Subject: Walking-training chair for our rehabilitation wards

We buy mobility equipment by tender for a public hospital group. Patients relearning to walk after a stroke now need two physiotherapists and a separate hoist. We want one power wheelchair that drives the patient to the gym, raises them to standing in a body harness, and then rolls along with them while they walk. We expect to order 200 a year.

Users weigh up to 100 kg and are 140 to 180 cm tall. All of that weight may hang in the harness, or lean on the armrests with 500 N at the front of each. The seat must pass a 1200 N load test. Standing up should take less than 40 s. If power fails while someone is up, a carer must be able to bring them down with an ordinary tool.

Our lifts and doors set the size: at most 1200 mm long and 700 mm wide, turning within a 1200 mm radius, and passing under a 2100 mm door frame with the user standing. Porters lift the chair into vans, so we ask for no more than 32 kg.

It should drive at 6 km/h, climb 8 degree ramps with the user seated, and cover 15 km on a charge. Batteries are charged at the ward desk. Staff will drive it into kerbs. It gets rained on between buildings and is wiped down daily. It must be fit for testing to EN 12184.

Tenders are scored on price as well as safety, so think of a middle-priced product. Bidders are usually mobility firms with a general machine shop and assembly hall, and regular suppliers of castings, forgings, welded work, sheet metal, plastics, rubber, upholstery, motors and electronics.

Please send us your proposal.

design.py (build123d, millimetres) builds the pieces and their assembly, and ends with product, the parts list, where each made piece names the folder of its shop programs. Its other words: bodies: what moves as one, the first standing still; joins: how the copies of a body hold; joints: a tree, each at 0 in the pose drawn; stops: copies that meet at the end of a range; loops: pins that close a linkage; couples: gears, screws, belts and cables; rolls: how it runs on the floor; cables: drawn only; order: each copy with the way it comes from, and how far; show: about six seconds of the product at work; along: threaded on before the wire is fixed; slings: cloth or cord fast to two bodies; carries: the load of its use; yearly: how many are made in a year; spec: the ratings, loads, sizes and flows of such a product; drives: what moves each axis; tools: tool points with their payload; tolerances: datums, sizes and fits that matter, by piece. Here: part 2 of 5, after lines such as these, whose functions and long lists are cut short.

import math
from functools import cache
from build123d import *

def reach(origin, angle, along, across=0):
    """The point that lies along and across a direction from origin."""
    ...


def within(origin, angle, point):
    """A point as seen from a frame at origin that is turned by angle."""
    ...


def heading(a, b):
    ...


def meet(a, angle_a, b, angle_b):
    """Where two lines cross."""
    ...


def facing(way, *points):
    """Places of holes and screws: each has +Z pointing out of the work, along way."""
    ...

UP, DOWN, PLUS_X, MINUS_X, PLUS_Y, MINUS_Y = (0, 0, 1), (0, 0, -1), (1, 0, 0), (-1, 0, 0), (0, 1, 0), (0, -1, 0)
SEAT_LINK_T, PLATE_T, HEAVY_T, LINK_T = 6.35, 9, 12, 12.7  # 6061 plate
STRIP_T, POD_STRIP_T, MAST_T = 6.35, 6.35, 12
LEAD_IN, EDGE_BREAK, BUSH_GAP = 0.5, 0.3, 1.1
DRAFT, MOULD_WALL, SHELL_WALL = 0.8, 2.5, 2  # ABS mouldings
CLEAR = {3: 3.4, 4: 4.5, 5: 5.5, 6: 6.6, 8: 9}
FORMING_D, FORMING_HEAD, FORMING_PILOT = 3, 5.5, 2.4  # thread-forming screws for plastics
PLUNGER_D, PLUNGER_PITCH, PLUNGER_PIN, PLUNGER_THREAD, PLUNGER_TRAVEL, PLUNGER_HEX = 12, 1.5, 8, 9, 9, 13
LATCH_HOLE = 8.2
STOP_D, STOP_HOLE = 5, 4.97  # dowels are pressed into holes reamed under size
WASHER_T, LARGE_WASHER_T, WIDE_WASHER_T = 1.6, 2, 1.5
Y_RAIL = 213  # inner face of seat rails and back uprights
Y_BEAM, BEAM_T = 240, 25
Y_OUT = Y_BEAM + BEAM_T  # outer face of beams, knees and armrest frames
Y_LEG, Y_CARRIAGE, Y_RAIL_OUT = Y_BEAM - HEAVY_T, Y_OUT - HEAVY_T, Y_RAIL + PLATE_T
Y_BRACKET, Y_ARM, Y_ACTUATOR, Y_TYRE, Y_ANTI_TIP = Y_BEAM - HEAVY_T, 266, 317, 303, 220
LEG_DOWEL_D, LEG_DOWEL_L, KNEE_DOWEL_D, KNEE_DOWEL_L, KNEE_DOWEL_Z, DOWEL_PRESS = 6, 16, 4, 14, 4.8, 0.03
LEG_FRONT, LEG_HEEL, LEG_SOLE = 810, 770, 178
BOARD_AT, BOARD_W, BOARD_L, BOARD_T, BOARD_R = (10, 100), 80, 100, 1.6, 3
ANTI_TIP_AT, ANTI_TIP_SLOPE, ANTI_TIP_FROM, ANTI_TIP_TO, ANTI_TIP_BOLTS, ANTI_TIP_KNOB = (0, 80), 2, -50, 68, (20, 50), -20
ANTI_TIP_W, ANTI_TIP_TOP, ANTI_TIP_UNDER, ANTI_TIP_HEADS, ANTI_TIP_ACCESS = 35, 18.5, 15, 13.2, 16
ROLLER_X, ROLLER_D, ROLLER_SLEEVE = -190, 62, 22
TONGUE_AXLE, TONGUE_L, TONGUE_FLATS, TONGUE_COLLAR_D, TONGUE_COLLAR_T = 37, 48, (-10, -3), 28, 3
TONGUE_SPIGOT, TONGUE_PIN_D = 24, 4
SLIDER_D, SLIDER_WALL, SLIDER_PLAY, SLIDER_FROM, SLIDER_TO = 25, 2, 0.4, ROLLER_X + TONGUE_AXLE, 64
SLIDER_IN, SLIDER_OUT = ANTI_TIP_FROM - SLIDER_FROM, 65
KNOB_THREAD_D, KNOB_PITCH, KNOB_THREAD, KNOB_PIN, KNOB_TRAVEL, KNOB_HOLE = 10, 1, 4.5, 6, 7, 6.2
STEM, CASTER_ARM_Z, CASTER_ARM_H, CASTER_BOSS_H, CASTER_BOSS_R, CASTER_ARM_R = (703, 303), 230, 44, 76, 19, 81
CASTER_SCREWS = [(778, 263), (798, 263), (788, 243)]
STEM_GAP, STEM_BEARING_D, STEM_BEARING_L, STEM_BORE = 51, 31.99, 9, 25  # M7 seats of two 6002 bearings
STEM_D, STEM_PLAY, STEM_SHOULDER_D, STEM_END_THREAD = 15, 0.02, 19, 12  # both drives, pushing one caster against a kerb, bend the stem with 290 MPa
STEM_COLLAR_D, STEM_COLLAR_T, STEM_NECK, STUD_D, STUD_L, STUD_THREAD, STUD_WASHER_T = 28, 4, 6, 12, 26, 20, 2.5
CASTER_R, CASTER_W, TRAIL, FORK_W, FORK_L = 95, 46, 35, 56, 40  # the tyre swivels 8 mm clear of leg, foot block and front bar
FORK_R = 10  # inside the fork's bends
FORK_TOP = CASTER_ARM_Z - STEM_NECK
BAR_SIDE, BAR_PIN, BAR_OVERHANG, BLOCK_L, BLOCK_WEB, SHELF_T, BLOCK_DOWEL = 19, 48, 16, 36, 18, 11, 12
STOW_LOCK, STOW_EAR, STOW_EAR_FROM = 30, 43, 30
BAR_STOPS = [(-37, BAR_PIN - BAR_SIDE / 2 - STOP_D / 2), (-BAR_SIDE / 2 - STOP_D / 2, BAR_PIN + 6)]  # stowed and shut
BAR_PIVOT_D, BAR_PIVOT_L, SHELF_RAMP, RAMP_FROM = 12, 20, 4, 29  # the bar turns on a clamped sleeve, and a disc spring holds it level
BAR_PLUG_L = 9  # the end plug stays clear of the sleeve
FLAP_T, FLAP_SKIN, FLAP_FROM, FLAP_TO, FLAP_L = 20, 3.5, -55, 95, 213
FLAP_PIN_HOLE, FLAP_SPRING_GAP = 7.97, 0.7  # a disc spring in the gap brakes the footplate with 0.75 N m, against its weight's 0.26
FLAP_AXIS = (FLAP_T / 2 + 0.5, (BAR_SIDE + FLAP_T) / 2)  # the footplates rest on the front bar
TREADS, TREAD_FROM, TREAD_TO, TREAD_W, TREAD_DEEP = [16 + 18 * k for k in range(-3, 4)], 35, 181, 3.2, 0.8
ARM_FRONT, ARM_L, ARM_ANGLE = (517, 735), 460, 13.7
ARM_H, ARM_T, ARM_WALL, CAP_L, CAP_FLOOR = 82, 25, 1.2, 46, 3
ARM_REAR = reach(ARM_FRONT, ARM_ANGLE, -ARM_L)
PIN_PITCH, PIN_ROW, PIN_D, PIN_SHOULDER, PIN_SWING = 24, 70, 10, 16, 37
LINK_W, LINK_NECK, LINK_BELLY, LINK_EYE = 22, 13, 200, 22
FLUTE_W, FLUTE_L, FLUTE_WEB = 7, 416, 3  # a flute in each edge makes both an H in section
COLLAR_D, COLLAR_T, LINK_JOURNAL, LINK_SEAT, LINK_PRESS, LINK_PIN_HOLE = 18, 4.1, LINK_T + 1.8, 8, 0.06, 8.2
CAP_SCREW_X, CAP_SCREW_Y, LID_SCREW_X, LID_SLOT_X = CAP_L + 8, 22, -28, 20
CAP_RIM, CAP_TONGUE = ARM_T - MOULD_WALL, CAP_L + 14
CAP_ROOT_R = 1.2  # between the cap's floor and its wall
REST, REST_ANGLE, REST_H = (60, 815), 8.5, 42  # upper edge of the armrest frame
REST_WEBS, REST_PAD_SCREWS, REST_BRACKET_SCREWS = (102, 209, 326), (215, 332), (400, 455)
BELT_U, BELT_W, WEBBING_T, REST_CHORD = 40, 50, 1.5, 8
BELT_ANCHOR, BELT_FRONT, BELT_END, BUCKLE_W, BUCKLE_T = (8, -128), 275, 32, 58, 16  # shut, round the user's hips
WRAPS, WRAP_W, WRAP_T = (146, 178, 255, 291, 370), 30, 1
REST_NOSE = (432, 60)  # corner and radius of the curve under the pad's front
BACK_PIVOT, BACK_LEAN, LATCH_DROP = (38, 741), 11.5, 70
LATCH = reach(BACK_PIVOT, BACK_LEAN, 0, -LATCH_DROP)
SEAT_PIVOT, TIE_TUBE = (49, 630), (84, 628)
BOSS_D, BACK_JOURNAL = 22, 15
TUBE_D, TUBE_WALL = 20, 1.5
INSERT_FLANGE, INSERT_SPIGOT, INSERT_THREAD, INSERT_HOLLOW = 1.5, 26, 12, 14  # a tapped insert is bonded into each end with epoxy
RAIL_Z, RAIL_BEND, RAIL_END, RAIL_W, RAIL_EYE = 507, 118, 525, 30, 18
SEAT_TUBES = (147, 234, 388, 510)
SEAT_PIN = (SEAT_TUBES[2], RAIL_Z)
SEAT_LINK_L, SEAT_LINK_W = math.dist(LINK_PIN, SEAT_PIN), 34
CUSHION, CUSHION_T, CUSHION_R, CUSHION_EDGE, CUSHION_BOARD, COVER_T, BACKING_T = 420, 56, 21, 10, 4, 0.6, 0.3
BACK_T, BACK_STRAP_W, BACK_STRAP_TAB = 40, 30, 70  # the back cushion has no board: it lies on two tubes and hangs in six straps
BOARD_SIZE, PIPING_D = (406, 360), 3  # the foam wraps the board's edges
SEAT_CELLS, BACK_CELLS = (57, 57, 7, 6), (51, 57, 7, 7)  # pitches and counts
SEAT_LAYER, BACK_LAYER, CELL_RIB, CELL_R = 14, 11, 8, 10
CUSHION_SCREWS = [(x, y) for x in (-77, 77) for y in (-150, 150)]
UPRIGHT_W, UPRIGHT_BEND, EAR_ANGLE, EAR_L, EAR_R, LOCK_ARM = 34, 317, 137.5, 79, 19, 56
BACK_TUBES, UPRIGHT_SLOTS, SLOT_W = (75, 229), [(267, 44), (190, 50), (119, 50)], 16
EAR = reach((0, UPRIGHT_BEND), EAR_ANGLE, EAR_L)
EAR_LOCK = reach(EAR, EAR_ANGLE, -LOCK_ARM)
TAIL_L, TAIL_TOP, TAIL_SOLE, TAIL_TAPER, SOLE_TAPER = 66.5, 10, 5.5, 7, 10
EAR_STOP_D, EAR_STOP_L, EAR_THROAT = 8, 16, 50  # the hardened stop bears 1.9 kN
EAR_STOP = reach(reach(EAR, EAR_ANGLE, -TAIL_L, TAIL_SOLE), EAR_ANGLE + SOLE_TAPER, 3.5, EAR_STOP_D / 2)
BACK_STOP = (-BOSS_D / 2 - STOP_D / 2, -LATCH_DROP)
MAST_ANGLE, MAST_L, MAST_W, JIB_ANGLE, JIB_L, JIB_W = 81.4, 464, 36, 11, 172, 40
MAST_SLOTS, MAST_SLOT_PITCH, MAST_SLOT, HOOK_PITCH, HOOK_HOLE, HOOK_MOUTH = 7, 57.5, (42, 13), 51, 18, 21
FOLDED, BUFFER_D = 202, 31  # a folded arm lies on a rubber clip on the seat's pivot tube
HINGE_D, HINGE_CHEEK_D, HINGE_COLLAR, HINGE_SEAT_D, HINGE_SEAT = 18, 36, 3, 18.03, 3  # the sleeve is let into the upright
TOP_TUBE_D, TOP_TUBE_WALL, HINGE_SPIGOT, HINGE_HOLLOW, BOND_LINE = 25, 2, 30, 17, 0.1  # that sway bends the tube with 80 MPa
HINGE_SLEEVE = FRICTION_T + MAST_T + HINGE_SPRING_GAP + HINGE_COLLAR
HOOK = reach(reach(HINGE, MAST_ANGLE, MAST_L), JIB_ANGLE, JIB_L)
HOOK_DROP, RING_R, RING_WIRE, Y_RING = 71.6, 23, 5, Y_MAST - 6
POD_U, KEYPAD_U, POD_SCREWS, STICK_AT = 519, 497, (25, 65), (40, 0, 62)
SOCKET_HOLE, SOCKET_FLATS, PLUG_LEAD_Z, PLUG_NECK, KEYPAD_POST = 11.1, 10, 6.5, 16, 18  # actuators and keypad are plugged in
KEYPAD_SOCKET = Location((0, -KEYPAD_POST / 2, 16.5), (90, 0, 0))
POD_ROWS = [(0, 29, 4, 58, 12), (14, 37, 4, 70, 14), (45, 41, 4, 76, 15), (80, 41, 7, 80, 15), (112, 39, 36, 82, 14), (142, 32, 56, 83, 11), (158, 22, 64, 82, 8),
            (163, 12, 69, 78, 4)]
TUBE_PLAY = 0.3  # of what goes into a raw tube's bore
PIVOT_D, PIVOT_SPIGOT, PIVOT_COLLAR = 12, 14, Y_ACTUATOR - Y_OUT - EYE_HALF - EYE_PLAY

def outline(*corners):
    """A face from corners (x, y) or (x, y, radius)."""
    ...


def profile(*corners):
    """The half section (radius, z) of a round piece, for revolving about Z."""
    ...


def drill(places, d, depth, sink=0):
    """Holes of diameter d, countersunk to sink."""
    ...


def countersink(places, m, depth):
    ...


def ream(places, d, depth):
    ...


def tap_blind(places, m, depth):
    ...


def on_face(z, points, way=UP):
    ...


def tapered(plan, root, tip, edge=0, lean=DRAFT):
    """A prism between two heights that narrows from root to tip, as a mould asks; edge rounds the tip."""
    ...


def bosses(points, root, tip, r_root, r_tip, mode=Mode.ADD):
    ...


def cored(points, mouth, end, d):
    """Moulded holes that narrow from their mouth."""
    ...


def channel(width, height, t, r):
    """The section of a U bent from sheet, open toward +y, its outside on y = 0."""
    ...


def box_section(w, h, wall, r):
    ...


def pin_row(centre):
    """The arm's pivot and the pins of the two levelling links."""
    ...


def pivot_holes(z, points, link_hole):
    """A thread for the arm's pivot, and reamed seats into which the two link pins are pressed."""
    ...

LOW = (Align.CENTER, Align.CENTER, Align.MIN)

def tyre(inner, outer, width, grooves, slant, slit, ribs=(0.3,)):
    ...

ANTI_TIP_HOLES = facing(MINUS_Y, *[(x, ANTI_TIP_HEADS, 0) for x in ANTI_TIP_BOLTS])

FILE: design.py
def make_anti_tip_arm():
    w = ANTI_TIP_W / 2
    with BuildPart() as arm:
        with BuildSketch(Plane.YZ.offset(ANTI_TIP_FROM)):
            add(outline((-ANTI_TIP_UNDER, -w, 12), (ANTI_TIP_TOP, -w, 1), (ANTI_TIP_TOP, w, 1), (-ANTI_TIP_UNDER, w, 12)))
            Circle((SLIDER_D + SLIDER_PLAY) / 2, mode=Mode.SUBTRACT)
            for y, width in ((11, 8), (-8, 3)):  # two grooves along each side
                with Locations((y, 0)), GridLocations(1, ANTI_TIP_W, 1, 2):
                    RectangleRounded(width, 9, 1.4, mode=Mode.SUBTRACT)
        extrude(amount=ANTI_TIP_TO - ANTI_TIP_FROM)
        countersink(ANTI_TIP_HOLES, 6, ANTI_TIP_TOP - ANTI_TIP_HEADS)
        way_in = ANTI_TIP_HEADS + ANTI_TIP_UNDER
        drill([at * Pos(0, 0, way_in) for at in ANTI_TIP_HOLES], ANTI_TIP_ACCESS, way_in)  # the heads pass the lower wall, and lie clear of the bore
        drill(on_face(w, [(ANTI_TIP_KNOB, 0)]), KNOB_THREAD_D, ANTI_TIP_W)  # tapped through, for either side
    return arm.part


TONGUE_PIN = facing(PLUS_X, (SLIDER_D / 2, 0, -TONGUE_SPIGOT / 2))
TUBE_END = Pos(SLIDER_FROM, 0, 0) * Rot(0, -90, 0)


def make_anti_tip_tube():
    with BuildPart() as tube:
        with BuildSketch(Plane.YZ.offset(SLIDER_FROM)):
            Circle(SLIDER_D / 2)
            Circle(SLIDER_D / 2 - SLIDER_WALL, mode=Mode.SUBTRACT)
        extrude(amount=SLIDER_TO - SLIDER_FROM)
        drill(on_face(-SLIDER_D / 2, [(ANTI_TIP_KNOB + x, 0) for x in (-SLIDER_IN, 0, SLIDER_OUT)], DOWN), KNOB_HOLE, SLIDER_D / 2)
        drill([TUBE_END * TONGUE_PIN[0]], TONGUE_PIN_D, SLIDER_D)
    return tube.part


TONGUE_R = (SLIDER_D - TUBE_PLAY) / 2 - SLIDER_WALL
TONGUE_OUTSIDE = [(TONGUE_R - LEAD_IN, -TONGUE_SPIGOT), (TONGUE_R, LEAD_IN - TONGUE_SPIGOT), (TONGUE_R, 0), (TONGUE_COLLAR_D / 2, 0),
                  (TONGUE_COLLAR_D / 2, TONGUE_COLLAR_T), (SLIDER_D / 2, TONGUE_COLLAR_T), (SLIDER_D / 2, TONGUE_L - 2), (SLIDER_D / 2 - 2, TONGUE_L)]


def make_roller_tongue():
    """Its flats bring the roller nearly onto the tube's axis; its collar stops the tube when this is pushed in."""
    inner, outer = TONGUE_FLATS
    with BuildPart() as tongue:
        revolve(profile((0, -TONGUE_SPIGOT), *TONGUE_OUTSIDE, (0, TONGUE_L)), Axis.Z)
        with Locations((inner - SLIDER_D / 2, 0, TONGUE_COLLAR_T), (outer + SLIDER_D / 2, 0, TONGUE_COLLAR_T)):
            Box(SLIDER_D, TONGUE_COLLAR_D, TONGUE_L, align=LOW, mode=Mode.SUBTRACT)
        drill(facing(PLUS_X, (outer, 0, TONGUE_AXLE)), CLEAR[6], outer - inner)
        drill(TONGUE_PIN, TONGUE_PIN_D, SLIDER_D)
    return tongue.part


@cache
def make_ribbed_plug(bore, head, high, ribs):
    """Its thin ribs, 1 mm larger across when free, are drawn as the bore bends them."""
    r, deep = bore / 2, 3 * ribs
    rows = [c for z in range(1 - deep, 0, 3) for c in ((r - 1.2, z - 1), (r, z), (r, z + 0.6), (r - 1.2, z + 0.6))]
    with BuildPart() as plug:
        revolve(profile((r - 2.8, -deep), *rows, (r - 1.2, 0), (head / 2, 0), (head / 2, high, 2), (0, high), (0, 1), (r - 2.8, 1)), Axis.Z)
    return plug.part


def make_knob_body():
    r = KNOB_THREAD_D / 2
    with BuildPart() as body:
        revolve(profile(*shank(KNOB_THREAD_D, KNOB_THREAD), (r, 16), (0, 16)), Axis.Z)
        with BuildSketch():
            RegularPolygon(6, 6, major_radius=False)
        extrude(amount=5)
        Cylinder(KNOB_PIN / 2 + 0.03, 60, mode=Mode.SUBTRACT)
    return body.part


def make_anti_tip_knob():
    pin, skirt = KNOB_PIN - 0.04, KNOB_THREAD_D / 2 + 0.2
    with BuildPart() as knob:
        revolve(profile(*shank(pin, KNOB_THREAD + KNOB_TRAVEL), (pin / 2, 16), (skirt, 16), (skirt, 5.5), (8, 5.5), (8, 11), (14, 13, 2), (14, 21, 4), (0, 22)), Axis.Z)
    return knob.part


def make_roller():
    r = ROLLER_D / 2
    with BuildPart() as roller:
        revolve(profile((5.1, 0), (10, 0), (10, 3), (r - 13, 3), (r - 12, 0), (r, 0, 7), (r, 21, 7), (r - 12, 21), (r - 13, 18), (10, 18), (10, 21), (5.1, 21)),
                Axis.Z)
    return roller.part


# ================================================================ casters and foot rest
ARM_PAD_Y = STEM[1] - Y_BEAM
ARM_FRONT_X = LEG_FRONT - 1 - STEM[0]
UPPER_BEARING_Z, REFLECTOR_ARC = STEM_BEARING_L + STEM_GAP, 74


@cache
def make_caster_arm_right():
    heel = LEG_HEEL - 2 - STEM[0]
    with BuildPart() as arm:
        with BuildSketch() as plan:
            add(outline((0, -CASTER_BOSS_R), (ARM_FRONT_X, -CASTER_BOSS_R, CASTER_ARM_R), (ARM_FRONT_X, ARM_PAD_Y), (heel, ARM_PAD_Y), (heel, ARM_PAD_Y - 21, 3),
                        (ARM_FRONT_X - 14, ARM_PAD_Y - 21, 7.5), (heel, -3, 60), (0, -3)))
            Circle(CASTER_BOSS_R)
            fillet(plan.vertices().sort_by_distance((CASTER_BOSS_R, -3, 0))[0], 8)
        extrude(amount=CASTER_ARM_H)
        Cylinder(CASTER_BOSS_R, CASTER_BOSS_H, align=LOW)
        drill(on_face(CASTER_BOSS_H, [(0, 0)]), STEM_BORE, CASTER_BOSS_H)
        ream(on_face(0, [(0, 0)], DOWN), STEM_BEARING_D, STEM_BEARING_L)
        ream(on_face(CASTER_BOSS_H, [(0, 0)]), STEM_BEARING_D, CASTER_BOSS_H - UPPER_BEARING_Z)
        tap_blind(facing(PLUS_Y, *[(x - STEM[0], ARM_PAD_Y, z - CASTER_ARM_Z) for x, z in CASTER_SCREWS]), 6, 15)
    return arm.part


def make_caster_arm_left():
    return mirror(make_caster_arm_right(), Plane.XZ)


@cache
def make_reflector():
    """Stands about the middle of the caster arm's curve, and covers most of it."""
    with BuildPart() as reflector:
        revolve(profile((CASTER_ARM_R, -12), (CASTER_ARM_R + 3, -12, 1), (CASTER_ARM_R + 3, 12, 1), (CASTER_ARM_R, 12)), Axis.Z, REFLECTOR_ARC)
        for angle, way in ((0, 1), (REFLECTOR_ARC, -1)):
            with BuildSketch(Plane.YZ.rotated((0, 0, angle))):
                Rectangle(25, 26)
                with Locations((way * 20, 0)):
                    RectangleRounded(39, 24.4, 12, mode=Mode.SUBTRACT)
            extrude(amount=CASTER_ARM_R + 5, mode=Mode.SUBTRACT)
    return reflector.part


STEM_TOP = STEM_NECK + UPPER_BEARING_Z + STEM_BEARING_L


def make_caster_stem():
    """z runs up from the fork's crown, which the nut draws against the collar; the end screw clamps the bearings' inner rings."""
    r, stud, collar, shoulder, c, end = (STEM_D - STEM_PLAY) / 2, STUD_D / 2, STEM_COLLAR_D / 2, STEM_SHOULDER_D / 2, LEAD_IN, STEM_TOP - 0.5
    with BuildPart() as stem:
        revolve(profile((0, -STUD_L), (stud - 1, -STUD_L), (stud, 1 - STUD_L), (stud, 0), (collar, 0), (collar, STEM_COLLAR_T), (shoulder, STEM_COLLAR_T),
                        (shoulder, STEM_NECK), (r, STEM_NECK), (r, end - c), (r - c, end), (0, end)), Axis.Z)
        tap_blind(on_face(end, [(0, 0)]), 6, STEM_END_THREAD)
    return stem.part


FORK_DROP, FORK_HOLE, STUD_HOLE = FORK_TOP - CASTER_R, 8.2, STUD_D + 0.5
FORK_SLANT = math.degrees(math.atan2(TRAIL, FORK_DROP - 22))
FORK_HOLES = [reach((TRAIL, -FORK_DROP), FORK_SLANT - 90, k) for k in (0, 21)]
FORK_LEG = [(-FORK_L / 2, -22), (*reach(FORK_HOLES[1], FORK_SLANT - 90, 12, -15), 3), (*reach(FORK_HOLES[1], FORK_SLANT - 90, 12, 15), 3), (FORK_L / 2, -22)]


@cache
def make_caster_fork():
    with BuildPart() as fork:
        extrude(Plane((0, 0, 0), x_dir=PLUS_Y, z_dir=MINUS_X) * channel(FORK_W + 2 * STRIP_T, 200, STRIP_T, FORK_R), 100, both=True)
        with BuildSketch(Plane.XZ):
            add(outline((-FORK_L / 2, 1), *FORK_LEG, (FORK_L / 2, 1)))
            with Locations(*FORK_HOLES):
                Circle(FORK_HOLE / 2, mode=Mode.SUBTRACT)
        extrude(amount=FORK_W, both=True, mode=Mode.INTERSECT)
        drill(on_face(0, [(0, 0)]), STUD_HOLE, STRIP_T)
    return fork.part


@cache
def make_caster_tyre():
    return tyre(CASTER_R - 40, CASTER_R, CASTER_W, 40, 0, 1.4, (0.16, 0.48))


@cache
def make_caster_rim():
    w, r, seat = CASTER_W / 2, CASTER_R - 40, 10.97  # press seats of two 608 bearings
    with BuildPart() as rim:
        revolve(profile((r - 5, 1 - w), (r + 3, 1 - w), (r + 3, 5 - w), (r, 5 - w), (r, w - 5), (r + 3, w - 5), (r + 3, w - 1), (r - 5, w - 1)), Axis.Z)
        revolve(profile((seat, -w), (15, -w), (15, w), (seat, w), (seat, w - 7), (9, w - 7), (9, 7 - w), (seat, 7 - w)), Axis.Z)
        with BuildSketch():
            with PolarLocations(0, 3, 65):
                add(outline((12.5, -6), (r - 4, -16), (r - 4, 16), (12.5, 6)))
                add(outline((28, -4, 2), (r - 11, -8, 2), (r - 11, 8, 2), (28, 4, 2)), mode=Mode.SUBTRACT)
        extrude(amount=w - 4, both=True)
    return rim.part


SHELF_UNDER, SHELF_END = -BAR_SIDE / 2 - SHELF_T, BAR_PIN + 12


def foot_block(thread, stop, dowel, washer=0, ramp=0, ear=0):
    """y runs inward from the leg; the shelf carries the front bar's end, on its pivot's washer, or up a ramp to a plunger."""
    shelf, top = -BAR_SIDE / 2 - washer, FLAP_AXIS[1] + 9
    with BuildPart() as block:
        extrude(Plane.YZ * outline((0, SHELF_UNDER, 6), (SHELF_END, SHELF_UNDER, 2), (SHELF_END, shelf, 1), (BLOCK_WEB, shelf, 6.5), (BLOCK_WEB, top, 7),
                                   (0, top, 3)), BLOCK_L / 2, both=True)
        if ear:
            extrude(Plane.YZ * outline((STOW_EAR_FROM, SHELF_UNDER, 2), (SHELF_END, SHELF_UNDER, 2), (SHELF_END, shelf, 1), (STOW_EAR_FROM, shelf, 1)), ear,
                    dir=MINUS_X)
            drill(on_face(shelf, [(-STOW_LOCK, BAR_PIN)]), PLUNGER_D, SHELF_T)
        if ramp:
            edge, r = BLOCK_L / 2, ramp + 1
            extrude(Plane.XZ.offset(-RAMP_FROM) * outline((edge, shelf - ramp), (edge - r, shelf + 1), (edge, shelf + 1)), SHELF_END, dir=PLUS_Y,
                    mode=Mode.SUBTRACT)
            with Locations(*facing(MINUS_X, (edge, RAMP_FROM, shelf + 1))):
                Cone(r, 0, r, align=LOW, mode=Mode.SUBTRACT)  # the cutter's run-out
        ream(facing(PLUS_X, (BLOCK_L / 2, *FLAP_AXIS)), FLAP_PIN_HOLE, BLOCK_L)
        drill(facing(MINUS_Y, (0, 0, 0)), 6, BLOCK_WEB)
        ream(facing(MINUS_Y, (dowel, 0, 0)), STOP_HOLE, 10)
        drill(on_face(shelf, [(0, BAR_PIN)]), thread, SHELF_T)
        drill(on_face(shelf, [stop]), STOP_HOLE, SHELF_T)
    return block.part


def make_foot_block_right():
    return foot_block(6, BAR_STOPS[0], BLOCK_DOWEL, washer=WASHER_T, ear=STOW_EAR)


def make_foot_block_left():
    return foot_block(PLUNGER_D, BAR_STOPS[1], -BLOCK_DOWEL, ramp=SHELF_RAMP)


BAR_SPAN, BAR_WALL, STOW_HOLE = Y_LEG - BAR_PIN, 2, 8.5


def make_front_bar():
    with BuildPart() as bar:
        extrude(Plane.XZ * box_section(BAR_SIDE, BAR_SIDE, BAR_WALL, 2), BAR_SPAN + BAR_OVERHANG, both=True)
        drill(on_face(BAR_SIDE / 2, [(0, -BAR_SPAN)]), BAR_PIVOT_D, BAR_SIDE, BAR_PIVOT_D + 2 * EDGE_BREAK)  # reamed
        drill(on_face(BAR_SIDE / 2, [(0, BAR_SPAN)]), CLEAR[8], BAR_SIDE)  # for the plunger
        drill(on_face(BAR_SIDE / 2, [(0, STOW_LOCK - BAR_SPAN)]), STOW_HOLE, BAR_SIDE)
    return bar.part


def make_bar_plug():
    with BuildPart() as plug:
        with BuildSketch():
            RectangleRounded(BAR_SIDE - 0.4, BAR_SIDE - 0.4, 2)
        extrude(amount=2)
        fillet(plug.edges().group_by(Axis.Z)[-1], 1.5)
        extrude(box_section(BAR_SIDE - 2 * BAR_WALL, BAR_SIDE - 2 * BAR_WALL, 2, 1), -BAR_PLUG_L)
    return plug.part


def footplate_plan():
    edge, rear, front = -FLAP_T / 2, -BLOCK_L / 2, BLOCK_L / 2 + FLAP_SPRING_GAP
    return outline((FLAP_FROM, edge), (rear, edge), (rear, 15, 5), (front, 15, 5), (front, edge), (FLAP_TO, edge), (FLAP_TO, 150, 60), (FLAP_TO - 28, FLAP_L, 14),
                   (FLAP_FROM, FLAP_L, 18))


@cache
def make_footplate_right():
    half = FLAP_T / 2
    with BuildPart() as plate:
        extrude(footplate_plan(), half, both=True)
        fillet(plate.edges().filter_by(Axis.X).group_by(Axis.Y)[0], half - 0.01)
        with BuildSketch(Plane.XY.offset(-half)):
            for x0, x1, last in ((FLAP_FROM + 3, -20.5, FLAP_L - 7), (-18, 18, FLAP_L - 7), (20.5, 56, FLAP_L - 7), (58.5, FLAP_TO - 3, 0)):
                for y0, y1 in ((18, 60), (62.5, 104), (106.5, 144), (146.5, last))[:4 if last else 3]:
                    add(outline((x0, y0, 5), (x1, y0, 5), (x1, y1, 5), (x0, y1, 12 if y1 == last and x0 < -50 else 5)))
            add(outline((58.5, 146.5, 5), (FLAP_TO - 3, 146.5, 5), (FLAP_TO - 26, FLAP_L - 13, 5), (58.5, FLAP_L - 13, 5)))
        extrude(amount=FLAP_T - FLAP_SKIN, mode=Mode.SUBTRACT)
        with BuildSketch(Plane.XY.offset(half)):
            with Locations(*[(x, (TREAD_FROM + TREAD_TO) / 2) for x in TREADS]):
                SlotCenterToCenter(TREAD_TO - TREAD_FROM, TREAD_W, rotation=90)
        extrude(amount=-TREAD_DEEP, mode=Mode.SUBTRACT)  # non-slip grooves
        drill(facing(MINUS_X, (FLAP_FROM, 0, 0)), 8.3, 106)
    return plate.part


def make_footplate_left():
    return mirror(make_footplate_right(), Plane.XZ)


# ================================================================ lift arms
ARM_TUBE_SCREWS = (on_face(ARM_T, [(x * (ARM_L / 2 - CAP_SCREW_X), y * CAP_SCREW_Y) for x in (1, -1) for y in (1, -1)]),
                   on_face(0, [(x * (ARM_L / 2 - CAP_SCREW_X), 0) for x in (1, -1)], DOWN))
GUIDE_SCREW, GUIDE_FLOOR = on_face(0, [(0, 0)], DOWN), 11
LEVEL_Z = Y_OUT + COLLAR_T + 0.3 - Y_ARM  # the links' inner face, inside the arm


def make_arm_tube():
    with BuildPart() as tube:
        extrude(Plane.YZ * Pos(0, ARM_T / 2) * box_section(ARM_H, ARM_T, ARM_WALL, 3), ARM_L / 2 - CAP_L, both=True)
        drill(ARM_TUBE_SCREWS[0] + ARM_TUBE_SCREWS[1] + GUIDE_SCREW, 3.2, ARM_WALL, FORMING_HEAD)
    return tube.part


def cap_outline(inset=0, end=CAP_L):
    r = ARM_H / 2 - inset
    return outline((end, -r), (end, r), (-r, r, r), (-r, -r, r))


@cache
def make_arm_cap():
    room, seat, hub = ARM_H / 2 - ARM_WALL - TUBE_PLAY, ARM_WALL + 0.1, Y_OUT + PIN_SHOULDER - Y_ARM - 0.2
    with BuildPart() as cap:
        extrude(cap_outline(), CAP_FLOOR)
        add(tapered(cap_outline() - cap_outline(MOULD_WALL + 0.2, CAP_L + 1), CAP_FLOOR, CAP_RIM))
        floor = cap.faces().filter_by(Plane.XY).filter_by_position(Axis.Z, CAP_FLOOR - 0.1, CAP_FLOOR + 0.1)[0]
        fillet(floor.edges().filter_by(Axis.Y, reverse=True), CAP_ROOT_R)
        bosses([(0, 0)], CAP_FLOOR, hub, 7.7, 7.5)
        bosses([(LID_SCREW_X, 0)], CAP_FLOOR, CAP_RIM, 3.6, 3.2)
        for y in (-1, 1):  # three tongues go into the tube
            add(tapered(outline((CAP_L - 8, y * room), (CAP_TONGUE, y * room), (CAP_TONGUE, y * (room - MOULD_WALL)), (CAP_L - 8, y * (room - MOULD_WALL))),
                        CAP_FLOOR, 17))
        with Locations((CAP_TONGUE - 8.5, 0, seat)):
            Box(17, 14, MOULD_WALL, align=LOW)
        bosses([(CAP_SCREW_X, 0)], seat + MOULD_WALL, 8, 3.3, 3.2)
        with BuildSketch():
            for middle in (90, 270):
                SlotArc(Edge.make_circle(PIN_PITCH, start_angle=middle - PIN_SWING, end_angle=middle + PIN_SWING), COLLAR_D + 1.5)
        extrude(amount=CAP_FLOOR, mode=Mode.SUBTRACT)
        drill(on_face(CAP_FLOOR, [(0, 0)]), PIN_D + 0.4, CAP_FLOOR)
        cored([(0, 0)], hub, CAP_FLOOR, PIN_D + 0.64)
        cored([(LID_SCREW_X, 0)], CAP_RIM, CAP_RIM - 9, FORMING_PILOT + 0.1)
        cored([(LID_SCREW_X, 0)], 0, CAP_RIM - 11, 3.8)
        cored([(CAP_SCREW_X, 0)], 8, seat, FORMING_PILOT + 0.1)
    return cap.part


LID_SCREW = on_face(ARM_T, [(LID_SCREW_X, 0)])


@cache
def make_arm_cap_lid():
    tongue, screws = ARM_T - ARM_WALL - 0.1 - MOULD_WALL, [(CAP_SCREW_X, y * CAP_SCREW_Y) for y in (-1, 1)]
    with BuildPart() as lid:
        extrude(Plane.XY.offset(CAP_RIM) * cap_outline(0.2), MOULD_WALL)
        with Locations((CAP_TONGUE - 8, 0, tongue)):
            Box(16, 2 * CAP_SCREW_Y + 14, MOULD_WALL, align=LOW)
        bosses(screws, tongue, ARM_T - 8, 3.3, 3.2)
        with BuildSketch(Plane.XY.offset(CAP_RIM)):
            Circle(3.5)
            with Locations((LID_SLOT_X, 0)):
                SlotOverall(22, 8)  # way for the control cable
        extrude(amount=MOULD_WALL, mode=Mode.SUBTRACT)
        drill(LID_SCREW, 3.2, MOULD_WALL, FORMING_HEAD)
        drill(on_face(ARM_T, screws), FORMING_PILOT, 9)
    return lid.part


def make_levelling_link():
    upper = [(ARM_L / 2, LINK_NECK / 2), (LINK_BELLY / 2, LINK_W / 2), (-LINK_BELLY / 2, LINK_W / 2), (-ARM_L / 2, LINK_NECK / 2)]
    with BuildPart() as link:
        with BuildSketch() as plan:
            add(outline(*upper, *[(-x, -y) for x, y in upper]))
            with GridLocations(ARM_L, 1, 2, 1):
                Circle(LINK_EYE / 2)
            fillet([v for v in plan.vertices() if LINK_BELLY < 2 * abs(v.X) - 1 < ARM_L - 5], 15)
        extrude(amount=LINK_T)
        for way in (-1, 1):
            with BuildSketch(Plane.XZ.offset(way * FLUTE_WEB / 2)), Locations((0, LINK_T / 2)):
                SlotOverall(FLUTE_L, FLUTE_W)
            extrude(amount=way * LINK_W, mode=Mode.SUBTRACT)
        ream(on_face(LINK_T, [(x * ARM_L / 2, 0) for x in (-1, 1)]), PIVOT_D + 2, LINK_T)
    return link.part


def make_link_pin():
    """z runs outward from the plate into which it is pressed; its screw draws the collar onto it."""
    r, j, s, bore, c = COLLAR_D / 2, (PIVOT_D - RUNNING) / 2, (PIVOT_D + LINK_PRESS) / 2, LINK_PIN_HOLE / 2, LEAD_IN
    low, end = 0.6 - LINK_SEAT, COLLAR_T + LINK_JOURNAL
    with BuildPart() as pin:
        revolve(profile((bore, low), (s - c, low), (s, low + c), (s, 0), (r, 0), (r, COLLAR_T), (j, COLLAR_T), (j, end - c), (j - c, end), (bore, end)), Axis.Z)
    return pin.part

def make_link_guide():
    """In the middle of the arm: it keeps each link on its side while the arm is fitted, and the control cable in a channel between them."""
    low, high = LEVEL_Z + LINK_T + 1.5, LEVEL_Z + LINK_T + 4.5
    half = [(7, ARM_WALL), (7, low), (30, low), (30, high, 1), (4, high, 1), (4, GUIDE_FLOOR, 2)]
    with BuildPart() as guide:
        extrude(Plane.YZ * outline(*half, *[(-y, *rest) for y, *rest in half[::-1]]), 5, both=True)
        drill(GUIDE_SCREW, FORMING_PILOT, GUIDE_FLOOR)
    return guide.part


def make_seat_link():
    with BuildPart() as link:
        with BuildSketch():
            with Locations((SEAT_LINK_L / 2, 0)):
                SlotCenterToCenter(SEAT_LINK_L, SEAT_LINK_W)
        extrude(amount=SEAT_LINK_T)
        ream(on_face(0, [(0, 0)], DOWN), PIN_D + 2, SEAT_LINK_T)
        ream(on_face(0, [(SEAT_LINK_L, 0)], DOWN), PIVOT_D + 2, SEAT_LINK_T)
    return link.part


# ================================================================ carriage
def in_rest(point):
    return within(REST, REST_ANGLE, point)


FRAME_TUBE_HOLES = on_face(HEAVY_T, [in_rest(SEAT_PIVOT), in_rest(TIE_TUBE)])
FRAME_LATCH_HOLE = on_face(HEAVY_T, [in_rest(LATCH)])
BELT_HOLE = on_face(0, [BELT_ANCHOR], DOWN)
FRAME_PAD_HOLES = facing(MINUS_Y, *[(u, -REST_H, HEAVY_T / 2) for u in REST_PAD_SCREWS])


@cache
def make_armrest_frame_right():
    top, low, nose = -REST_CHORD, REST_CHORD - REST_H, REST_NOSE[0]
    with BuildPart() as frame:
        with BuildSketch():
            add(outline((-44, 0, 24), (-51, -70, 60), (-45, -140, 80), (-54, -184, 20), (-39, -225, 14), (22, -213, 14), (30, -108, 16), (128, -REST_H, 24),
                        (nose + 39, -REST_H, 2), (nose + 39, -37, 2), (nose, 0, REST_NOSE[1])))
            for start, end in zip((-8, *(u + 17 for u in REST_WEBS)), (*(u - 6 for u in REST_WEBS), nose + 10)):
                add(outline((start, -17, 5), (start + 6, low, 5), (end, low, 5), (end - 20, top, 5), (start + 4, top, 5)), mode=Mode.SUBTRACT)
            add(outline((2, -44, 6), (12, -104, 6), (102, -44, 5)), mode=Mode.SUBTRACT)
        extrude(amount=HEAVY_T)
        pivot_holes(HEAVY_T, [in_rest(p) for p in pin_row(ARM_REAR)], LINK_PIN_HOLE)
        ream(on_face(HEAVY_T, [in_rest(BACK_PIVOT)]), PIVOT_SPIGOT, HEAVY_T)
        countersink(FRAME_TUBE_HOLES, 6, HEAVY_T)
        countersink(FRAME_LATCH_HOLE, 8, HEAVY_T)
        drill(on_face(HEAVY_T, [(-14, -31), *((u - 2, -20) for u in REST_WEBS)]), 3.2, HEAVY_T)  # for cable ties
        drill(FRAME_PAD_HOLES, CLEAR[5], REST_H)
        drill(BELT_HOLE, 6, HEAVY_T)
        tap_blind(facing(MINUS_Y, *[(u, -REST_H, HEAVY_T / 2) for u in REST_BRACKET_SCREWS]), 5, 9.5)
    return frame.part


def make_armrest_frame_left():
    return mirror(make_armrest_frame_right(), Plane.XY)


PAD_HOLES = facing(MINUS_Y, *[(u, 0, 0) for u in REST_PAD_SCREWS])


@cache
def make_arm_pad():
    nose, r = REST_NOSE
    with BuildPart() as pad:
        extrude(outline((95, 0, 7), (nose, 0, r), (nose + 31.2, -29.6, 7), (nose + 46, -14, 9), (nose + 9, 22, r + 22), (95, 22, 9)), 25, both=True)
        fillet([e for e in pad.edges() if abs(abs(e.center().Z) - 25) < 0.01], 6)
        drill(PAD_HOLES, 5, 12)
    return pad.part


@cache
def make_tube_insert():
    """z runs outward from the tube's end; the screw draws the flange against its plate, so the bond bears none of the preload."""
    r, spigot, c = TUBE_D / 2, TUBE_D / 2 - TUBE_WALL - TUBE_PLAY / 2, LEAD_IN
    with BuildPart() as insert:
        revolve(profile((0, -INSERT_SPIGOT), (spigot - c, -INSERT_SPIGOT), (spigot, c - INSERT_SPIGOT), (spigot, 0), (r, 0), (r, INSERT_FLANGE),
                        (0, INSERT_FLANGE)), Axis.Z)
        drill(on_face(-INSERT_SPIGOT, [(0, 0)], DOWN), INSERT_HOLLOW, INSERT_SPIGOT + INSERT_FLANGE - INSERT_THREAD)
        drill(on_face(INSERT_FLANGE, [(0, 0)]), 6, INSERT_THREAD)
    return insert.part


def cross_tube(half, cushion=False):
    with BuildPart() as tube:
        with BuildSketch():
            Circle(TUBE_D / 2)
            Circle(TUBE_D / 2 - TUBE_WALL, mode=Mode.SUBTRACT)
        extrude(amount=half - INSERT_FLANGE, both=True)
        if cushion:
            drill(facing(MINUS_Y, *[(0, -TUBE_D / 2, y) for _, y in CUSHION_SCREWS[:2]]), CLEAR[4], TUBE_D)
    return tube.part


@cache
def make_cushion_tube():
    return cross_tube(Y_RAIL, cushion=True)


def make_back_tube():
    return cross_tube(Y_RAIL)


def make_carriage_tube():
    return cross_tube(Y_CARRIAGE)


def make_top_tube():
    with BuildPart() as tube:
        with BuildSketch():
            Circle(TOP_TUBE_D / 2)
            Circle(TOP_TUBE_D / 2 - TOP_TUBE_WALL, mode=Mode.SUBTRACT)
        extrude(amount=Y_RAIL - HINGE_SLEEVE, both=True)
    return tube.part


GRIP_D, GRIP_L = 32, 388


def make_top_grip():
    with BuildPart() as grip:
        with BuildSketch():
            Circle(GRIP_D / 2)
            Circle(TOP_TUBE_D / 2 - 0.3, mode=Mode.SUBTRACT)
        extrude(amount=GRIP_L / 2, both=True)
    return grip.part


BOSS_L = Y_CARRIAGE - Y_RAIL_OUT - 1.2
JOURNAL_L = PLATE_T + 1.8
BOSS_HOLE, BOSS_BORE_L, LATCH_DEPTH = 8.4, 13, 12
RUNNING = 0.04  # off the shaft, in plain bushes


def make_back_boss():
    """z runs inward from the armrest frame; the actuator pin's spigot centres it."""
    r, j, end, c = BOSS_D / 2, (BACK_JOURNAL - RUNNING) / 2, BOSS_L + JOURNAL_L, LEAD_IN
    with BuildPart() as boss:
        revolve(profile((PIVOT_SPIGOT / 2 + c, 0), (r - c, 0), (r, c), (r, BOSS_L - c), (r - c, BOSS_L), (j, BOSS_L), (j, end - c), (j - c, end),
                        (BOSS_HOLE / 2, end), (BOSS_HOLE / 2, BOSS_BORE_L), (PIVOT_SPIGOT / 2, BOSS_BORE_L), (PIVOT_SPIGOT / 2, c)), Axis.Z)
    return boss.part


def make_latch_boss():
    r, c = BOSS_D / 2, LEAD_IN
    with BuildPart() as boss:
        revolve(profile((4, 0), (r - c, 0), (r, c), (r, BOSS_L - c), (r - c, BOSS_L), (LATCH_HOLE / 2 + c, BOSS_L), (LATCH_HOLE / 2, BOSS_L - c),
                        (LATCH_HOLE / 2, BOSS_L - LATCH_DEPTH), (4, BOSS_L - LATCH_DEPTH)), Axis.Z)
    return boss.part


def make_pod_bracket():
    with BuildPart() as bracket:
        with BuildSketch():
            add(outline((390, -8, 5), (445, -18, 40), (520, -18, 40), (596, -12, 8), (596, 12, 8), (520, 18, 40), (445, 18, 40), (390, 8, 5)))
            with Locations(*[(u, 0) for u in BRACKET_HOLES]):
                Circle(CLEAR[5] / 2, mode=Mode.SUBTRACT)
        extrude(amount=POD_STRIP_T)
    return bracket.part


BRACKET_HOLES = (*REST_BRACKET_SCREWS, KEYPAD_U, *(POD_U + x for x in POD_SCREWS))
POD_HOLES = on_face(0, [(x, 0) for x in POD_SCREWS], DOWN)
POD_SEAM = Plane((0, 0, 42), z_dir=(-0.19, 0, 1))


@cache
def pod_body(wall=0):
    rows = [(max(x, wall), *rest) for x, *rest in (POD_ROWS[:-2] if wall else POD_ROWS)]
    with BuildPart() as body:
        for x, half, low, high, r in rows:
            with BuildSketch(Plane.YZ.offset(x)):
                with Locations((0, (low + high) / 2)):
                    RectangleRounded(2 * (half - wall), high - low - 2 * wall, r - wall)
        loft()
    return body.part


def make_pod_shell():
    with BuildPart() as shell:
        add(pod_body())
        add(pod_body(2.5), mode=Mode.SUBTRACT)
        split(bisect_by=POD_SEAM, keep=Keep.BOTTOM)
        with Locations((44, 0, 0)):
            Box(72, 34, 14, align=LOW)
        with Locations((STICK_AT[0], 0, 14)):
            Cylinder(16, STICK_AT[2] - 14, align=LOW)  # the Hall joystick's body
        with Locations(STICK_AT):
            Sphere(9.1, mode=Mode.SUBTRACT)
        drill(POD_HOLES, 5, 10)
    return shell.part


def make_pod_cover():
    with BuildPart() as cover:
        add(pod_body())
        add(pod_body(2.5), mode=Mode.SUBTRACT)
        split(bisect_by=POD_SEAM, keep=Keep.TOP)
        with Locations((STICK_AT[0], 0, 72)):
            Cylinder(22, 6, align=LOW)
        drill(on_face(80, [STICK_AT[:2]]), 30, 12)
        with Locations(*[(x, y, 79) for x, y in ((88, -15), (88, 15), (104, 0))], (134, 0, 81)):
            Cylinder(6.5, 3.4, align=LOW)  # speed, horn and power keys
        with Locations((119, 0, 80.5)):
            Box(7, 36, 2.6, align=LOW)  # charge and speed bars
    return cover.part


def make_pod_board():
    with BuildPart() as board:
        Box(56, 44, BOARD_T, align=LOW)
        Cylinder(3, 9, align=LOW)  # post to the cover
        with Locations((0, 0, BOARD_T)), GridLocations(36, 26, 2, 2):
            Cylinder(3, 4, align=LOW)
    return board.part


def make_joystick():
    with BuildPart() as stick:
        Sphere(9)
        revolve(profile((0, 0), (3, 0), (3, 44), (5, 46), (8.5, 64, 30), (7.5, 79, 4), (0, 79)), Axis.Z)
    return stick.part


def make_joystick_boot():
    folds = [c for k, r in enumerate((21, 18, 15)) for c in ((r, 19 + 8 * k), (r - 6, 23 + 8 * k))]
    with BuildPart() as boot:
        revolve(profile((17, 16), (20, 16), *folds, (3, 44), (3, 42), *[(r - 2.5, z) for r, z in folds[::-1]]), Axis.Z)
    return boot.part


def make_lift_keypad():
    with BuildPart() as pad:
        with BuildSketch():
            RectangleRounded(KEYPAD_POST, KEYPAD_POST, 2)
        extrude(amount=35)
        drill([KEYPAD_SOCKET], SOCKET_HOLE, SHELL_WALL)
        drill([KEYPAD_SOCKET * Pos(0, 0, -SHELL_WALL)], SOCKET_HOLE + 1.2, KEYPAD_POST - 2 * SHELL_WALL)
        with BuildSketch(Plane.XY.offset(35)):
            RectangleRounded(38, 52, 14)
        extrude(amount=11)
        fillet(pad.edges().group_by(Axis.Z)[-1], 3)
        with Locations((0, -12, 46), (0, 12, 46)):
            Cylinder(8, 2, align=LOW)  # up and down
        with Locations((12, 0, 46)):
            Cylinder(2, 1, align=LOW)  # lamp
        drill(on_face(0, [(0, 0)], DOWN), 5, 10)
    return pad.part


def make_rail_wrap():
    with BuildPart() as wrap:
        with BuildSketch(Plane.YZ):
            RectangleRounded(REST_CHORD + 2 * WRAP_T, HEAVY_T + 2 * WRAP_T, WRAP_T)
            Rectangle(REST_CHORD, HEAVY_T, mode=Mode.SUBTRACT)
        extrude(amount=WRAP_W / 2, both=True)
    return wrap.part


@cache
def make_lap_belt_right():
    """Screwed to the armrest frame's inner face. One end runs to the buckle; the spare end hangs over the frame's upper rail."""
    t, out, (u, v) = WEBBING_T, Y_ACTUATOR + 24 - Y_CARRIAGE, BELT_ANCHOR
    low, leaves, end = v - BELT_W / 2, BELT_U + BELT_W / 2 + 6, BELT_END - Y_CARRIAGE
    hips = [(u - 16, 0), (leaves, 0, 20), (200, -58, 120), (BELT_FRONT + t / 2, -165, 80), (BELT_FRONT + t / 2, end)]
    inside = [(u - 16, -t), (leaves - 0.3, -t, 20 - t), (199, -59.2, 120 - t), (BELT_FRONT - t / 2, -165.5, 80 - t), (BELT_FRONT - t / 2, end)]
    with BuildPart() as belt:
        extrude(Plane.XZ.offset(-v) * outline(*hips, *inside[::-1]), BELT_W / 2, both=True)
        extrude(Plane.ZY.offset(-BELT_U) * outline((-t, low), (0, low), (0, 0), (HEAVY_T + 0.5, 0), (out, -48, 20), (out, -170), (out + t, -170),
                                                   (out + t, -47.2, 21), (HEAVY_T + 1, t, t), (-t, t, t)), BELT_W / 2, both=True)
        drill(on_face(0, [BELT_ANCHOR]), CLEAR[6], t)
    return belt.part


def make_lap_belt_left():
    return mirror(make_lap_belt_right(), Plane.XY)


def make_belt_tongue():
    """z runs along the belt, toward the buckle; the webbing's turn round the adjusting bar is left out."""
    with BuildPart() as tongue:
        with BuildSketch(Plane.YZ), Locations((0, -BELT_END + 4)):
            RectangleRounded(BUCKLE_W, 28, 6)
        extrude(amount=4, both=True)
        with BuildSketch(Plane.YZ):
            RectangleRounded(22, 40, 4)
        extrude(amount=1.25, both=True)
        with Locations((0, 0, -BELT_END - 10)):
            Box(WEBBING_T, BELT_W, 20, mode=Mode.SUBTRACT)
    return tongue.part


def make_belt_buckle():
    with BuildPart() as buckle:
        with BuildSketch(Plane.YZ), Locations((0, BELT_END / 2)):
            RectangleRounded(BUCKLE_W, 52, 8)
        extrude(amount=BUCKLE_T / 2, both=True)
        fillet(buckle.edges().group_by(Axis.X)[0] + buckle.edges().group_by(Axis.X)[-1], 3)
        with BuildSketch(Plane.YZ.offset(BUCKLE_T / 2)), Locations((0, BELT_END / 2)):
            RectangleRounded(28, 24, 4)
        extrude(amount=1.5)  # the release button
        add(make_belt_tongue(), mode=Mode.SUBTRACT)
        with Locations((0, 0, BELT_END + 10)):
            Box(WEBBING_T, BELT_W, 20, mode=Mode.SUBTRACT)
    return buckle.part


# ================================================================ seat, backrest and overhead arms
def in_seat(x, z=RAIL_Z):
    return x - SEAT_PIVOT[0], z - SEAT_PIVOT[1]


RAIL_HOLES = on_face(PLATE_T, [in_seat(x) for x in SEAT_TUBES if x != SEAT_PIN[0]])
RAIL_BORE, SEAT_BUSH_BORE, SEAT_PIN_HOLE = 25, TUBE_D + 0.4, 6.4


@cache
def make_seat_rail_right():
    bend, half = in_seat(RAIL_BEND), RAIL_W / 2
    crank, end = heading((0, 0), bend), in_seat(RAIL_END)
    with BuildPart() as rail:
        with BuildSketch() as plan:
            outer, inner = (meet(reach((0, 0), crank, 0, k * half), crank, (0, bend[1] + k * half), 0) for k in (-1, 1))
            add(outline(reach((0, 0), crank, 0, -half), (*outer, 42), (end[0], end[1] - half, half), (end[0], end[1] + half, half), (*inner, 12),
                        reach((0, 0), crank, 0, half)))
            Circle(RAIL_EYE)
            fillet([v for v in plan.vertices() if abs(abs(within((0, 0), crank, (v.X, v.Y))[1]) - half) < 0.01 and math.hypot(v.X, v.Y) < RAIL_EYE + 0.01], 15)
            with Locations(reach((0, 0), crank, 78)):
                SlotOverall(88, 12, rotation=crank, mode=Mode.SUBTRACT)
            for a, b in zip(SEAT_TUBES, SEAT_TUBES[1:]):
                with Locations(in_seat((a + b) / 2)):
                    SlotOverall(b - a - 30, 12, mode=Mode.SUBTRACT)
        extrude(amount=PLATE_T)
        countersink(RAIL_HOLES, 6, PLATE_T)
        ream(on_face(PLATE_T, [(0, 0)]), RAIL_BORE, PLATE_T)
        ream(on_face(PLATE_T, [in_seat(*SEAT_PIN)]), PIVOT_D, PLATE_T)
    return rail.part


def make_seat_rail_left():
    return mirror(make_seat_rail_right(), Plane.XY)


def make_seat_bush():
    r, bore, end, c = RAIL_BORE / 2 + 0.045, SEAT_BUSH_BORE / 2, Y_CARRIAGE - Y_RAIL - 0.5, LEAD_IN
    with BuildPart() as bush:
        revolve(profile((bore, 0), (r - c, 0), (r, c), (r, PLATE_T), (15, PLATE_T), (15, end - c), (15 - c, end), (bore + c, end), (bore, end - c)), Axis.Z)
    return bush.part


SEAT_PIN_L = Y_BEAM + 9.3 - Y_RAIL


def make_seat_pin():
    r, c, collar = (PIVOT_D - RUNNING) / 2, LEAD_IN, Y_BEAM - Y_RAIL
    with BuildPart() as pin:
        revolve(profile((SEAT_PIN_HOLE / 2, 0.1), (r - c, 0.1), (r, 0.1 + c), (r, PLATE_T), (9, PLATE_T), (9, collar), (r, collar), (r, SEAT_PIN_L - c),
                        (r - c, SEAT_PIN_L), (SEAT_PIN_HOLE / 2, SEAT_PIN_L)), Axis.Z)
    return pin.part


def cushion_plan(inset):
    return outline(*[(x * (CUSHION / 2 - inset), y * (CUSHION / 2 - inset), CUSHION_R - inset) for x, y in ((-1, -1), (1, -1), (1, 1), (-1, 1))])


def board_plan():
    with BuildSketch() as plan:
        RectangleRounded(*BOARD_SIZE, CUSHION_R)
    return plan.sketch


FOAM_FROM = BACKING_T + CUSHION_BOARD
TEE_NUT_BARREL, TEE_NUT_SEAT, TEE_NUT_T = 5.5, 14, 1


@cache
def make_cushion_board():
    with BuildPart() as board:
        extrude(board_plan(), CUSHION_BOARD)
        drill(on_face(CUSHION_BOARD, CUSHION_SCREWS), TEE_NUT_BARREL, CUSHION_BOARD)
        drill(on_face(CUSHION_BOARD, CUSHION_SCREWS), TEE_NUT_SEAT, TEE_NUT_T)
    return board.part


def make_cushion_backing():
    with BuildPart() as backing:
        extrude(cushion_plan(COVER_T), BACKING_T)
        drill(on_face(0, CUSHION_SCREWS, DOWN), CLEAR[4], BACKING_T)
    return backing.part


def cushion_body(inset, low, thick=CUSHION_T):
    with BuildPart() as body:
        extrude(Plane.XY.offset(low) * cushion_plan(inset), thick - inset - low)
        fillet(body.edges().group_by(Axis.Z)[-1], CUSHION_EDGE + COVER_T - inset)
    return body.part


def cell_plan(cells):
    with BuildSketch() as plan, GridLocations(*cells):
        RectangleRounded(cells[0] - CELL_RIB, cells[1] - CELL_RIB, CELL_R)
    return plan.sketch


@cache
def make_cushion_foam():
    with BuildPart() as foam:
        add(cushion_body(COVER_T, BACKING_T))
        extrude(board_plan(), FOAM_FROM, mode=Mode.SUBTRACT)
        extrude(cell_plan(SEAT_CELLS), CUSHION_T - COVER_T - SEAT_LAYER, mode=Mode.SUBTRACT)
    return foam.part


def cloth_cover(thick):
    with BuildPart() as cover:
        add(cushion_body(0, 0, thick))
        add(cushion_body(COVER_T, -1, thick), mode=Mode.SUBTRACT)
    return cover.part


def make_cushion_cover():
    return cloth_cover(CUSHION_T)


def make_back_cover():
    return cloth_cover(BACK_T)


def make_back_foam():
    with BuildPart() as foam:
        add(cushion_body(COVER_T, BACKING_T, BACK_T))
        extrude(cell_plan(BACK_CELLS), BACK_T - COVER_T - BACK_LAYER, mode=Mode.SUBTRACT)
    return foam.part


def make_back_cloth():
    with BuildPart() as cloth:
        extrude(cushion_plan(COVER_T), BACKING_T)
    return cloth.part


def make_cushion_piping():
    """Along the seam between the cover's top and its border."""
    inset = (CUSHION_EDGE + COVER_T) * (1 - math.sqrt(0.5)) - (PIPING_D / 2 - 0.1) * math.sqrt(0.5)
    seam = (Plane.XY.offset(CUSHION_T - inset) * cushion_plan(inset)).outer_wire()
    with BuildPart() as piping:
        with BuildSketch(Plane(seam @ 0, z_dir=seam % 0)):
            Circle(PIPING_D / 2)
        sweep(path=seam)
    return piping.part


def make_back_strap():
    """A loop round the upright's front rail, with a tab that closes on the cushion's back; y runs outward from the upright's inner face."""
    t, back, front, edge = WEBBING_T, SLOT_W / 2, UPRIGHT_W / 2, CUSHION / 2 - Y_RAIL
    with BuildPart() as strap:
        with BuildSketch():
            add(outline((back - t, -BACK_STRAP_TAB, t), (TUBE_D / 2, -BACK_STRAP_TAB), (TUBE_D / 2, edge), (front + 20, edge), (front + 20, -t), (front + t, -t),
                        (front + t, PLATE_T + t, t), (back - t, PLATE_T + t, t)))
            add(outline((back, 0), (front, 0), (front, PLATE_T), (back, PLATE_T)), mode=Mode.SUBTRACT)
        extrude(amount=BACK_STRAP_W / 2, both=True)
    return strap.part


UPRIGHT_TUBE_HOLES = on_face(PLATE_T, [(0, y) for y in BACK_TUBES])
UPRIGHT_HINGE_HOLE = on_face(PLATE_T, [EAR])


@cache
def make_upright_right():
    half, foot = UPRIGHT_W / 2, -LATCH_DROP - 15
    with BuildPart() as upright:
        with BuildSketch():
            rear, front = (meet(reach(EAR, EAR_ANGLE, 0, -k * EAR_R), EAR_ANGLE, (k * half, 0), 90) for k in (-1, 1))
            add(outline((-half - 5, foot, 12), (half, foot, 15), (*front, 22), (*reach(EAR, EAR_ANGLE, EAR_R, -EAR_R), EAR_R),
                        (*reach(EAR, EAR_ANGLE, EAR_R, EAR_R), EAR_R), (*rear, EAR_THROAT), (-half, -20, 80), (-half - 5, -50, 60)))
            for y, length in UPRIGHT_SLOTS:
                with Locations((0, y)):
                    RectangleRounded(SLOT_W, length, 6, mode=Mode.SUBTRACT)
        extrude(amount=PLATE_T)
        countersink(UPRIGHT_TUBE_HOLES, 6, PLATE_T)
        countersink(UPRIGHT_HINGE_HOLE, 8, PLATE_T)
        ream(on_face(PLATE_T, [(0, 0)]), BACK_JOURNAL + 2, PLATE_T)
        ream(on_face(0, [EAR], DOWN), HINGE_SEAT_D, HINGE_SEAT)
        drill(on_face(PLATE_T, [(0, -LATCH_DROP), EAR_LOCK]), PLUNGER_D, PLATE_T)
        drill(on_face(PLATE_T, [BACK_STOP]), STOP_HOLE, PLATE_T)
        drill(on_face(PLATE_T, [EAR_STOP]), EAR_STOP_D - DOWEL_PRESS, PLATE_T)
    return upright.part


def make_upright_left():
    return mirror(make_upright_right(), Plane.XY)


@cache
def make_overhead_arm():
    """x runs up the mast from the hinge."""
    jib, tail, half = JIB_ANGLE - MAST_ANGLE, EAR_ANGLE + BACK_LEAN - 180 - MAST_ANGLE, MAST_W / 2
    top, lock = (MAST_L, 0), reach((0, 0), tail, LOCK_ARM)
    tip, r = reach(top, jib, JIB_L), JIB_W / 2
    with BuildPart() as arm:
        with BuildSketch():
            outer, inner = (meet((0, k * half), 0, reach(top, jib, 0, k * r), jib) for k in (1, -1))
            sole, toe = reach((0, 0), tail, TAIL_L, -TAIL_SOLE), reach((0, 0), tail, TAIL_L, TAIL_TOP)
            heel, crook = meet((0, half), 0, sole, tail + SOLE_TAPER), meet((0, -half), 0, toe, tail - TAIL_TAPER)
            add(outline((*heel, half), (*sole, 3), (*toe, 8), (*crook, 12), (*inner, 20),
                        (*reach(tip, jib, r, -r), r), (*reach(tip, jib, r, r), r), (*outer, 16)))
            with Locations(*[((k + 1) * MAST_SLOT_PITCH, 0) for k in range(MAST_SLOTS)]):
                RectangleRounded(*MAST_SLOT, 6, mode=Mode.SUBTRACT)
        extrude(amount=MAST_T)
        ream(on_face(MAST_T, [(0, 0)]) + on_face(0, [(0, 0)], DOWN), HINGE_D + 2, MAST_T)
        drill(on_face(MAST_T, [lock]), LATCH_HOLE, MAST_T)
        hooks = [reach(tip, jib, -k * HOOK_PITCH) for k in range(3)]
        drill(on_face(MAST_T, hooks) + on_face(0, hooks, DOWN), HOOK_HOLE, MAST_T, HOOK_MOUTH)
    return arm.part


def make_hinge_sleeve():
    """Its collar is the arm's second cheek; its spigot, bonded into the top tube, takes the sideways moment across to the other arm."""
    r, spigot, cheek, c, end = (HINGE_D - RUNNING) / 2, TOP_TUBE_D / 2 - TOP_TUBE_WALL - BOND_LINE, HINGE_CHEEK_D / 2, LEAD_IN, HINGE_SLEEVE + HINGE_SEAT
    with BuildPart() as sleeve:
        revolve(profile((0, -HINGE_SPIGOT), (spigot - c, -HINGE_SPIGOT), (spigot, c - HINGE_SPIGOT), (spigot, 0), (cheek, 0), (cheek, HINGE_COLLAR),
                        (r, HINGE_COLLAR), (r, end - c), (r - c, end), (0, end)), Axis.Z)
        drill(on_face(-HINGE_SPIGOT, [(0, 0)], DOWN), HINGE_HOLLOW, HINGE_SPIGOT - HINGE_COLLAR)
        drill(on_face(end, [(0, 0)]), 8, end + HINGE_COLLAR)
    return sleeve.part


def make_folding_buffer():
    with BuildPart() as buffer:
        with BuildSketch():
            Circle(BUFFER_D / 2)
            Circle(TUBE_D / 2 + 0.05, mode=Mode.SUBTRACT)
            Rectangle(BUFFER_D, TUBE_D - 3, align=(Align.MIN, Align.CENTER), mode=Mode.SUBTRACT)
        extrude(amount=MAST_T)
    return buffer.part


def make_snap_hook():
    """80 x 8, gate shut; the ring bears at the origin."""
    small, big, high = 10, 16, 52
    turn = 180 + 2 * math.degrees(math.atan2(big - small, high - 6))
    with BuildPart() as hook:
        with BuildLine(Plane.XZ):
            Line((small, 44), (small, high))
            top = CenterArc((small - big, high), big, 0, turn)
            end = CenterArc((0, 6), small, turn, 360 - turn)
            Line(top @ 1, end @ 0)
            Line(end @ 1, (small, 14))
        with BuildSketch(Plane((small, 0, 14))):
            Circle(4)
        sweep()
    return hook.part


def make_snap_hook_gate():
    with BuildPart() as gate:
        with Locations((10, 0, 14)):
            Cylinder(4.3, 30, align=LOW)
    return gate.part


def make_harness_ring():
    with BuildPart() as ring:
        Torus(RING_R, RING_WIRE / 2)
    return ring.part


RING_Z = HOOK[1] - HOOK_DROP + RING_WIRE / 2 + 0.2 - RING_R
VEST = [(790, 225, 135, 182, 115), (900, 232, 138, 178, 115), (1010, 250, 168, 180, 115), (1125, 218, 150, 175, 60)]  # height, middle, half depth and width, corner
STRAP_TOP = RING_Z - RING_R - 16
# The straps end at the vest's sides and hang nearly plumb across the chair: 500 N on a hook pull it inward with 45 N.
STRAPS = [((HOOK[0] + 2, Y_RING, STRAP_TOP), (292, 173, 1105)), ((HOOK[0] - 6, Y_RING, STRAP_TOP), (92, 156, 1105))]
STRAP_W, STRAP_T, STRAP_LEAN, ADJUSTERS = 46, 2, 0.09, [(0, 0.6), (0, 0.89), (1, 0.83)]  # adjusters: the strap, and how far down it


def on_strap(k, side, share=0):
    """A frame on a shoulder strap, which lies flat toward the side; z runs down it."""
    a, b = (Vector(x, side * y, z) for x, y, z in STRAPS[k])
    return Location(Plane(a + (b - a) * share, x_dir=Vector(PLUS_Y).cross(b - a), z_dir=b - a))


def make_harness_adjuster():
    """A slide of three bars; the strap is drawn straight through it."""
    with BuildPart() as adjuster:
        with BuildSketch(Plane.XZ):
            RectangleRounded(STRAP_W + 6, 24, 3)
            with GridLocations(1, 11, 1, 2):
                Rectangle(STRAP_W, 9, mode=Mode.SUBTRACT)
        extrude(amount=STRAP_T / 2 + 0.6, both=True)
        Box(STRAP_W, STRAP_T, 30, mode=Mode.SUBTRACT)
    return adjuster.part
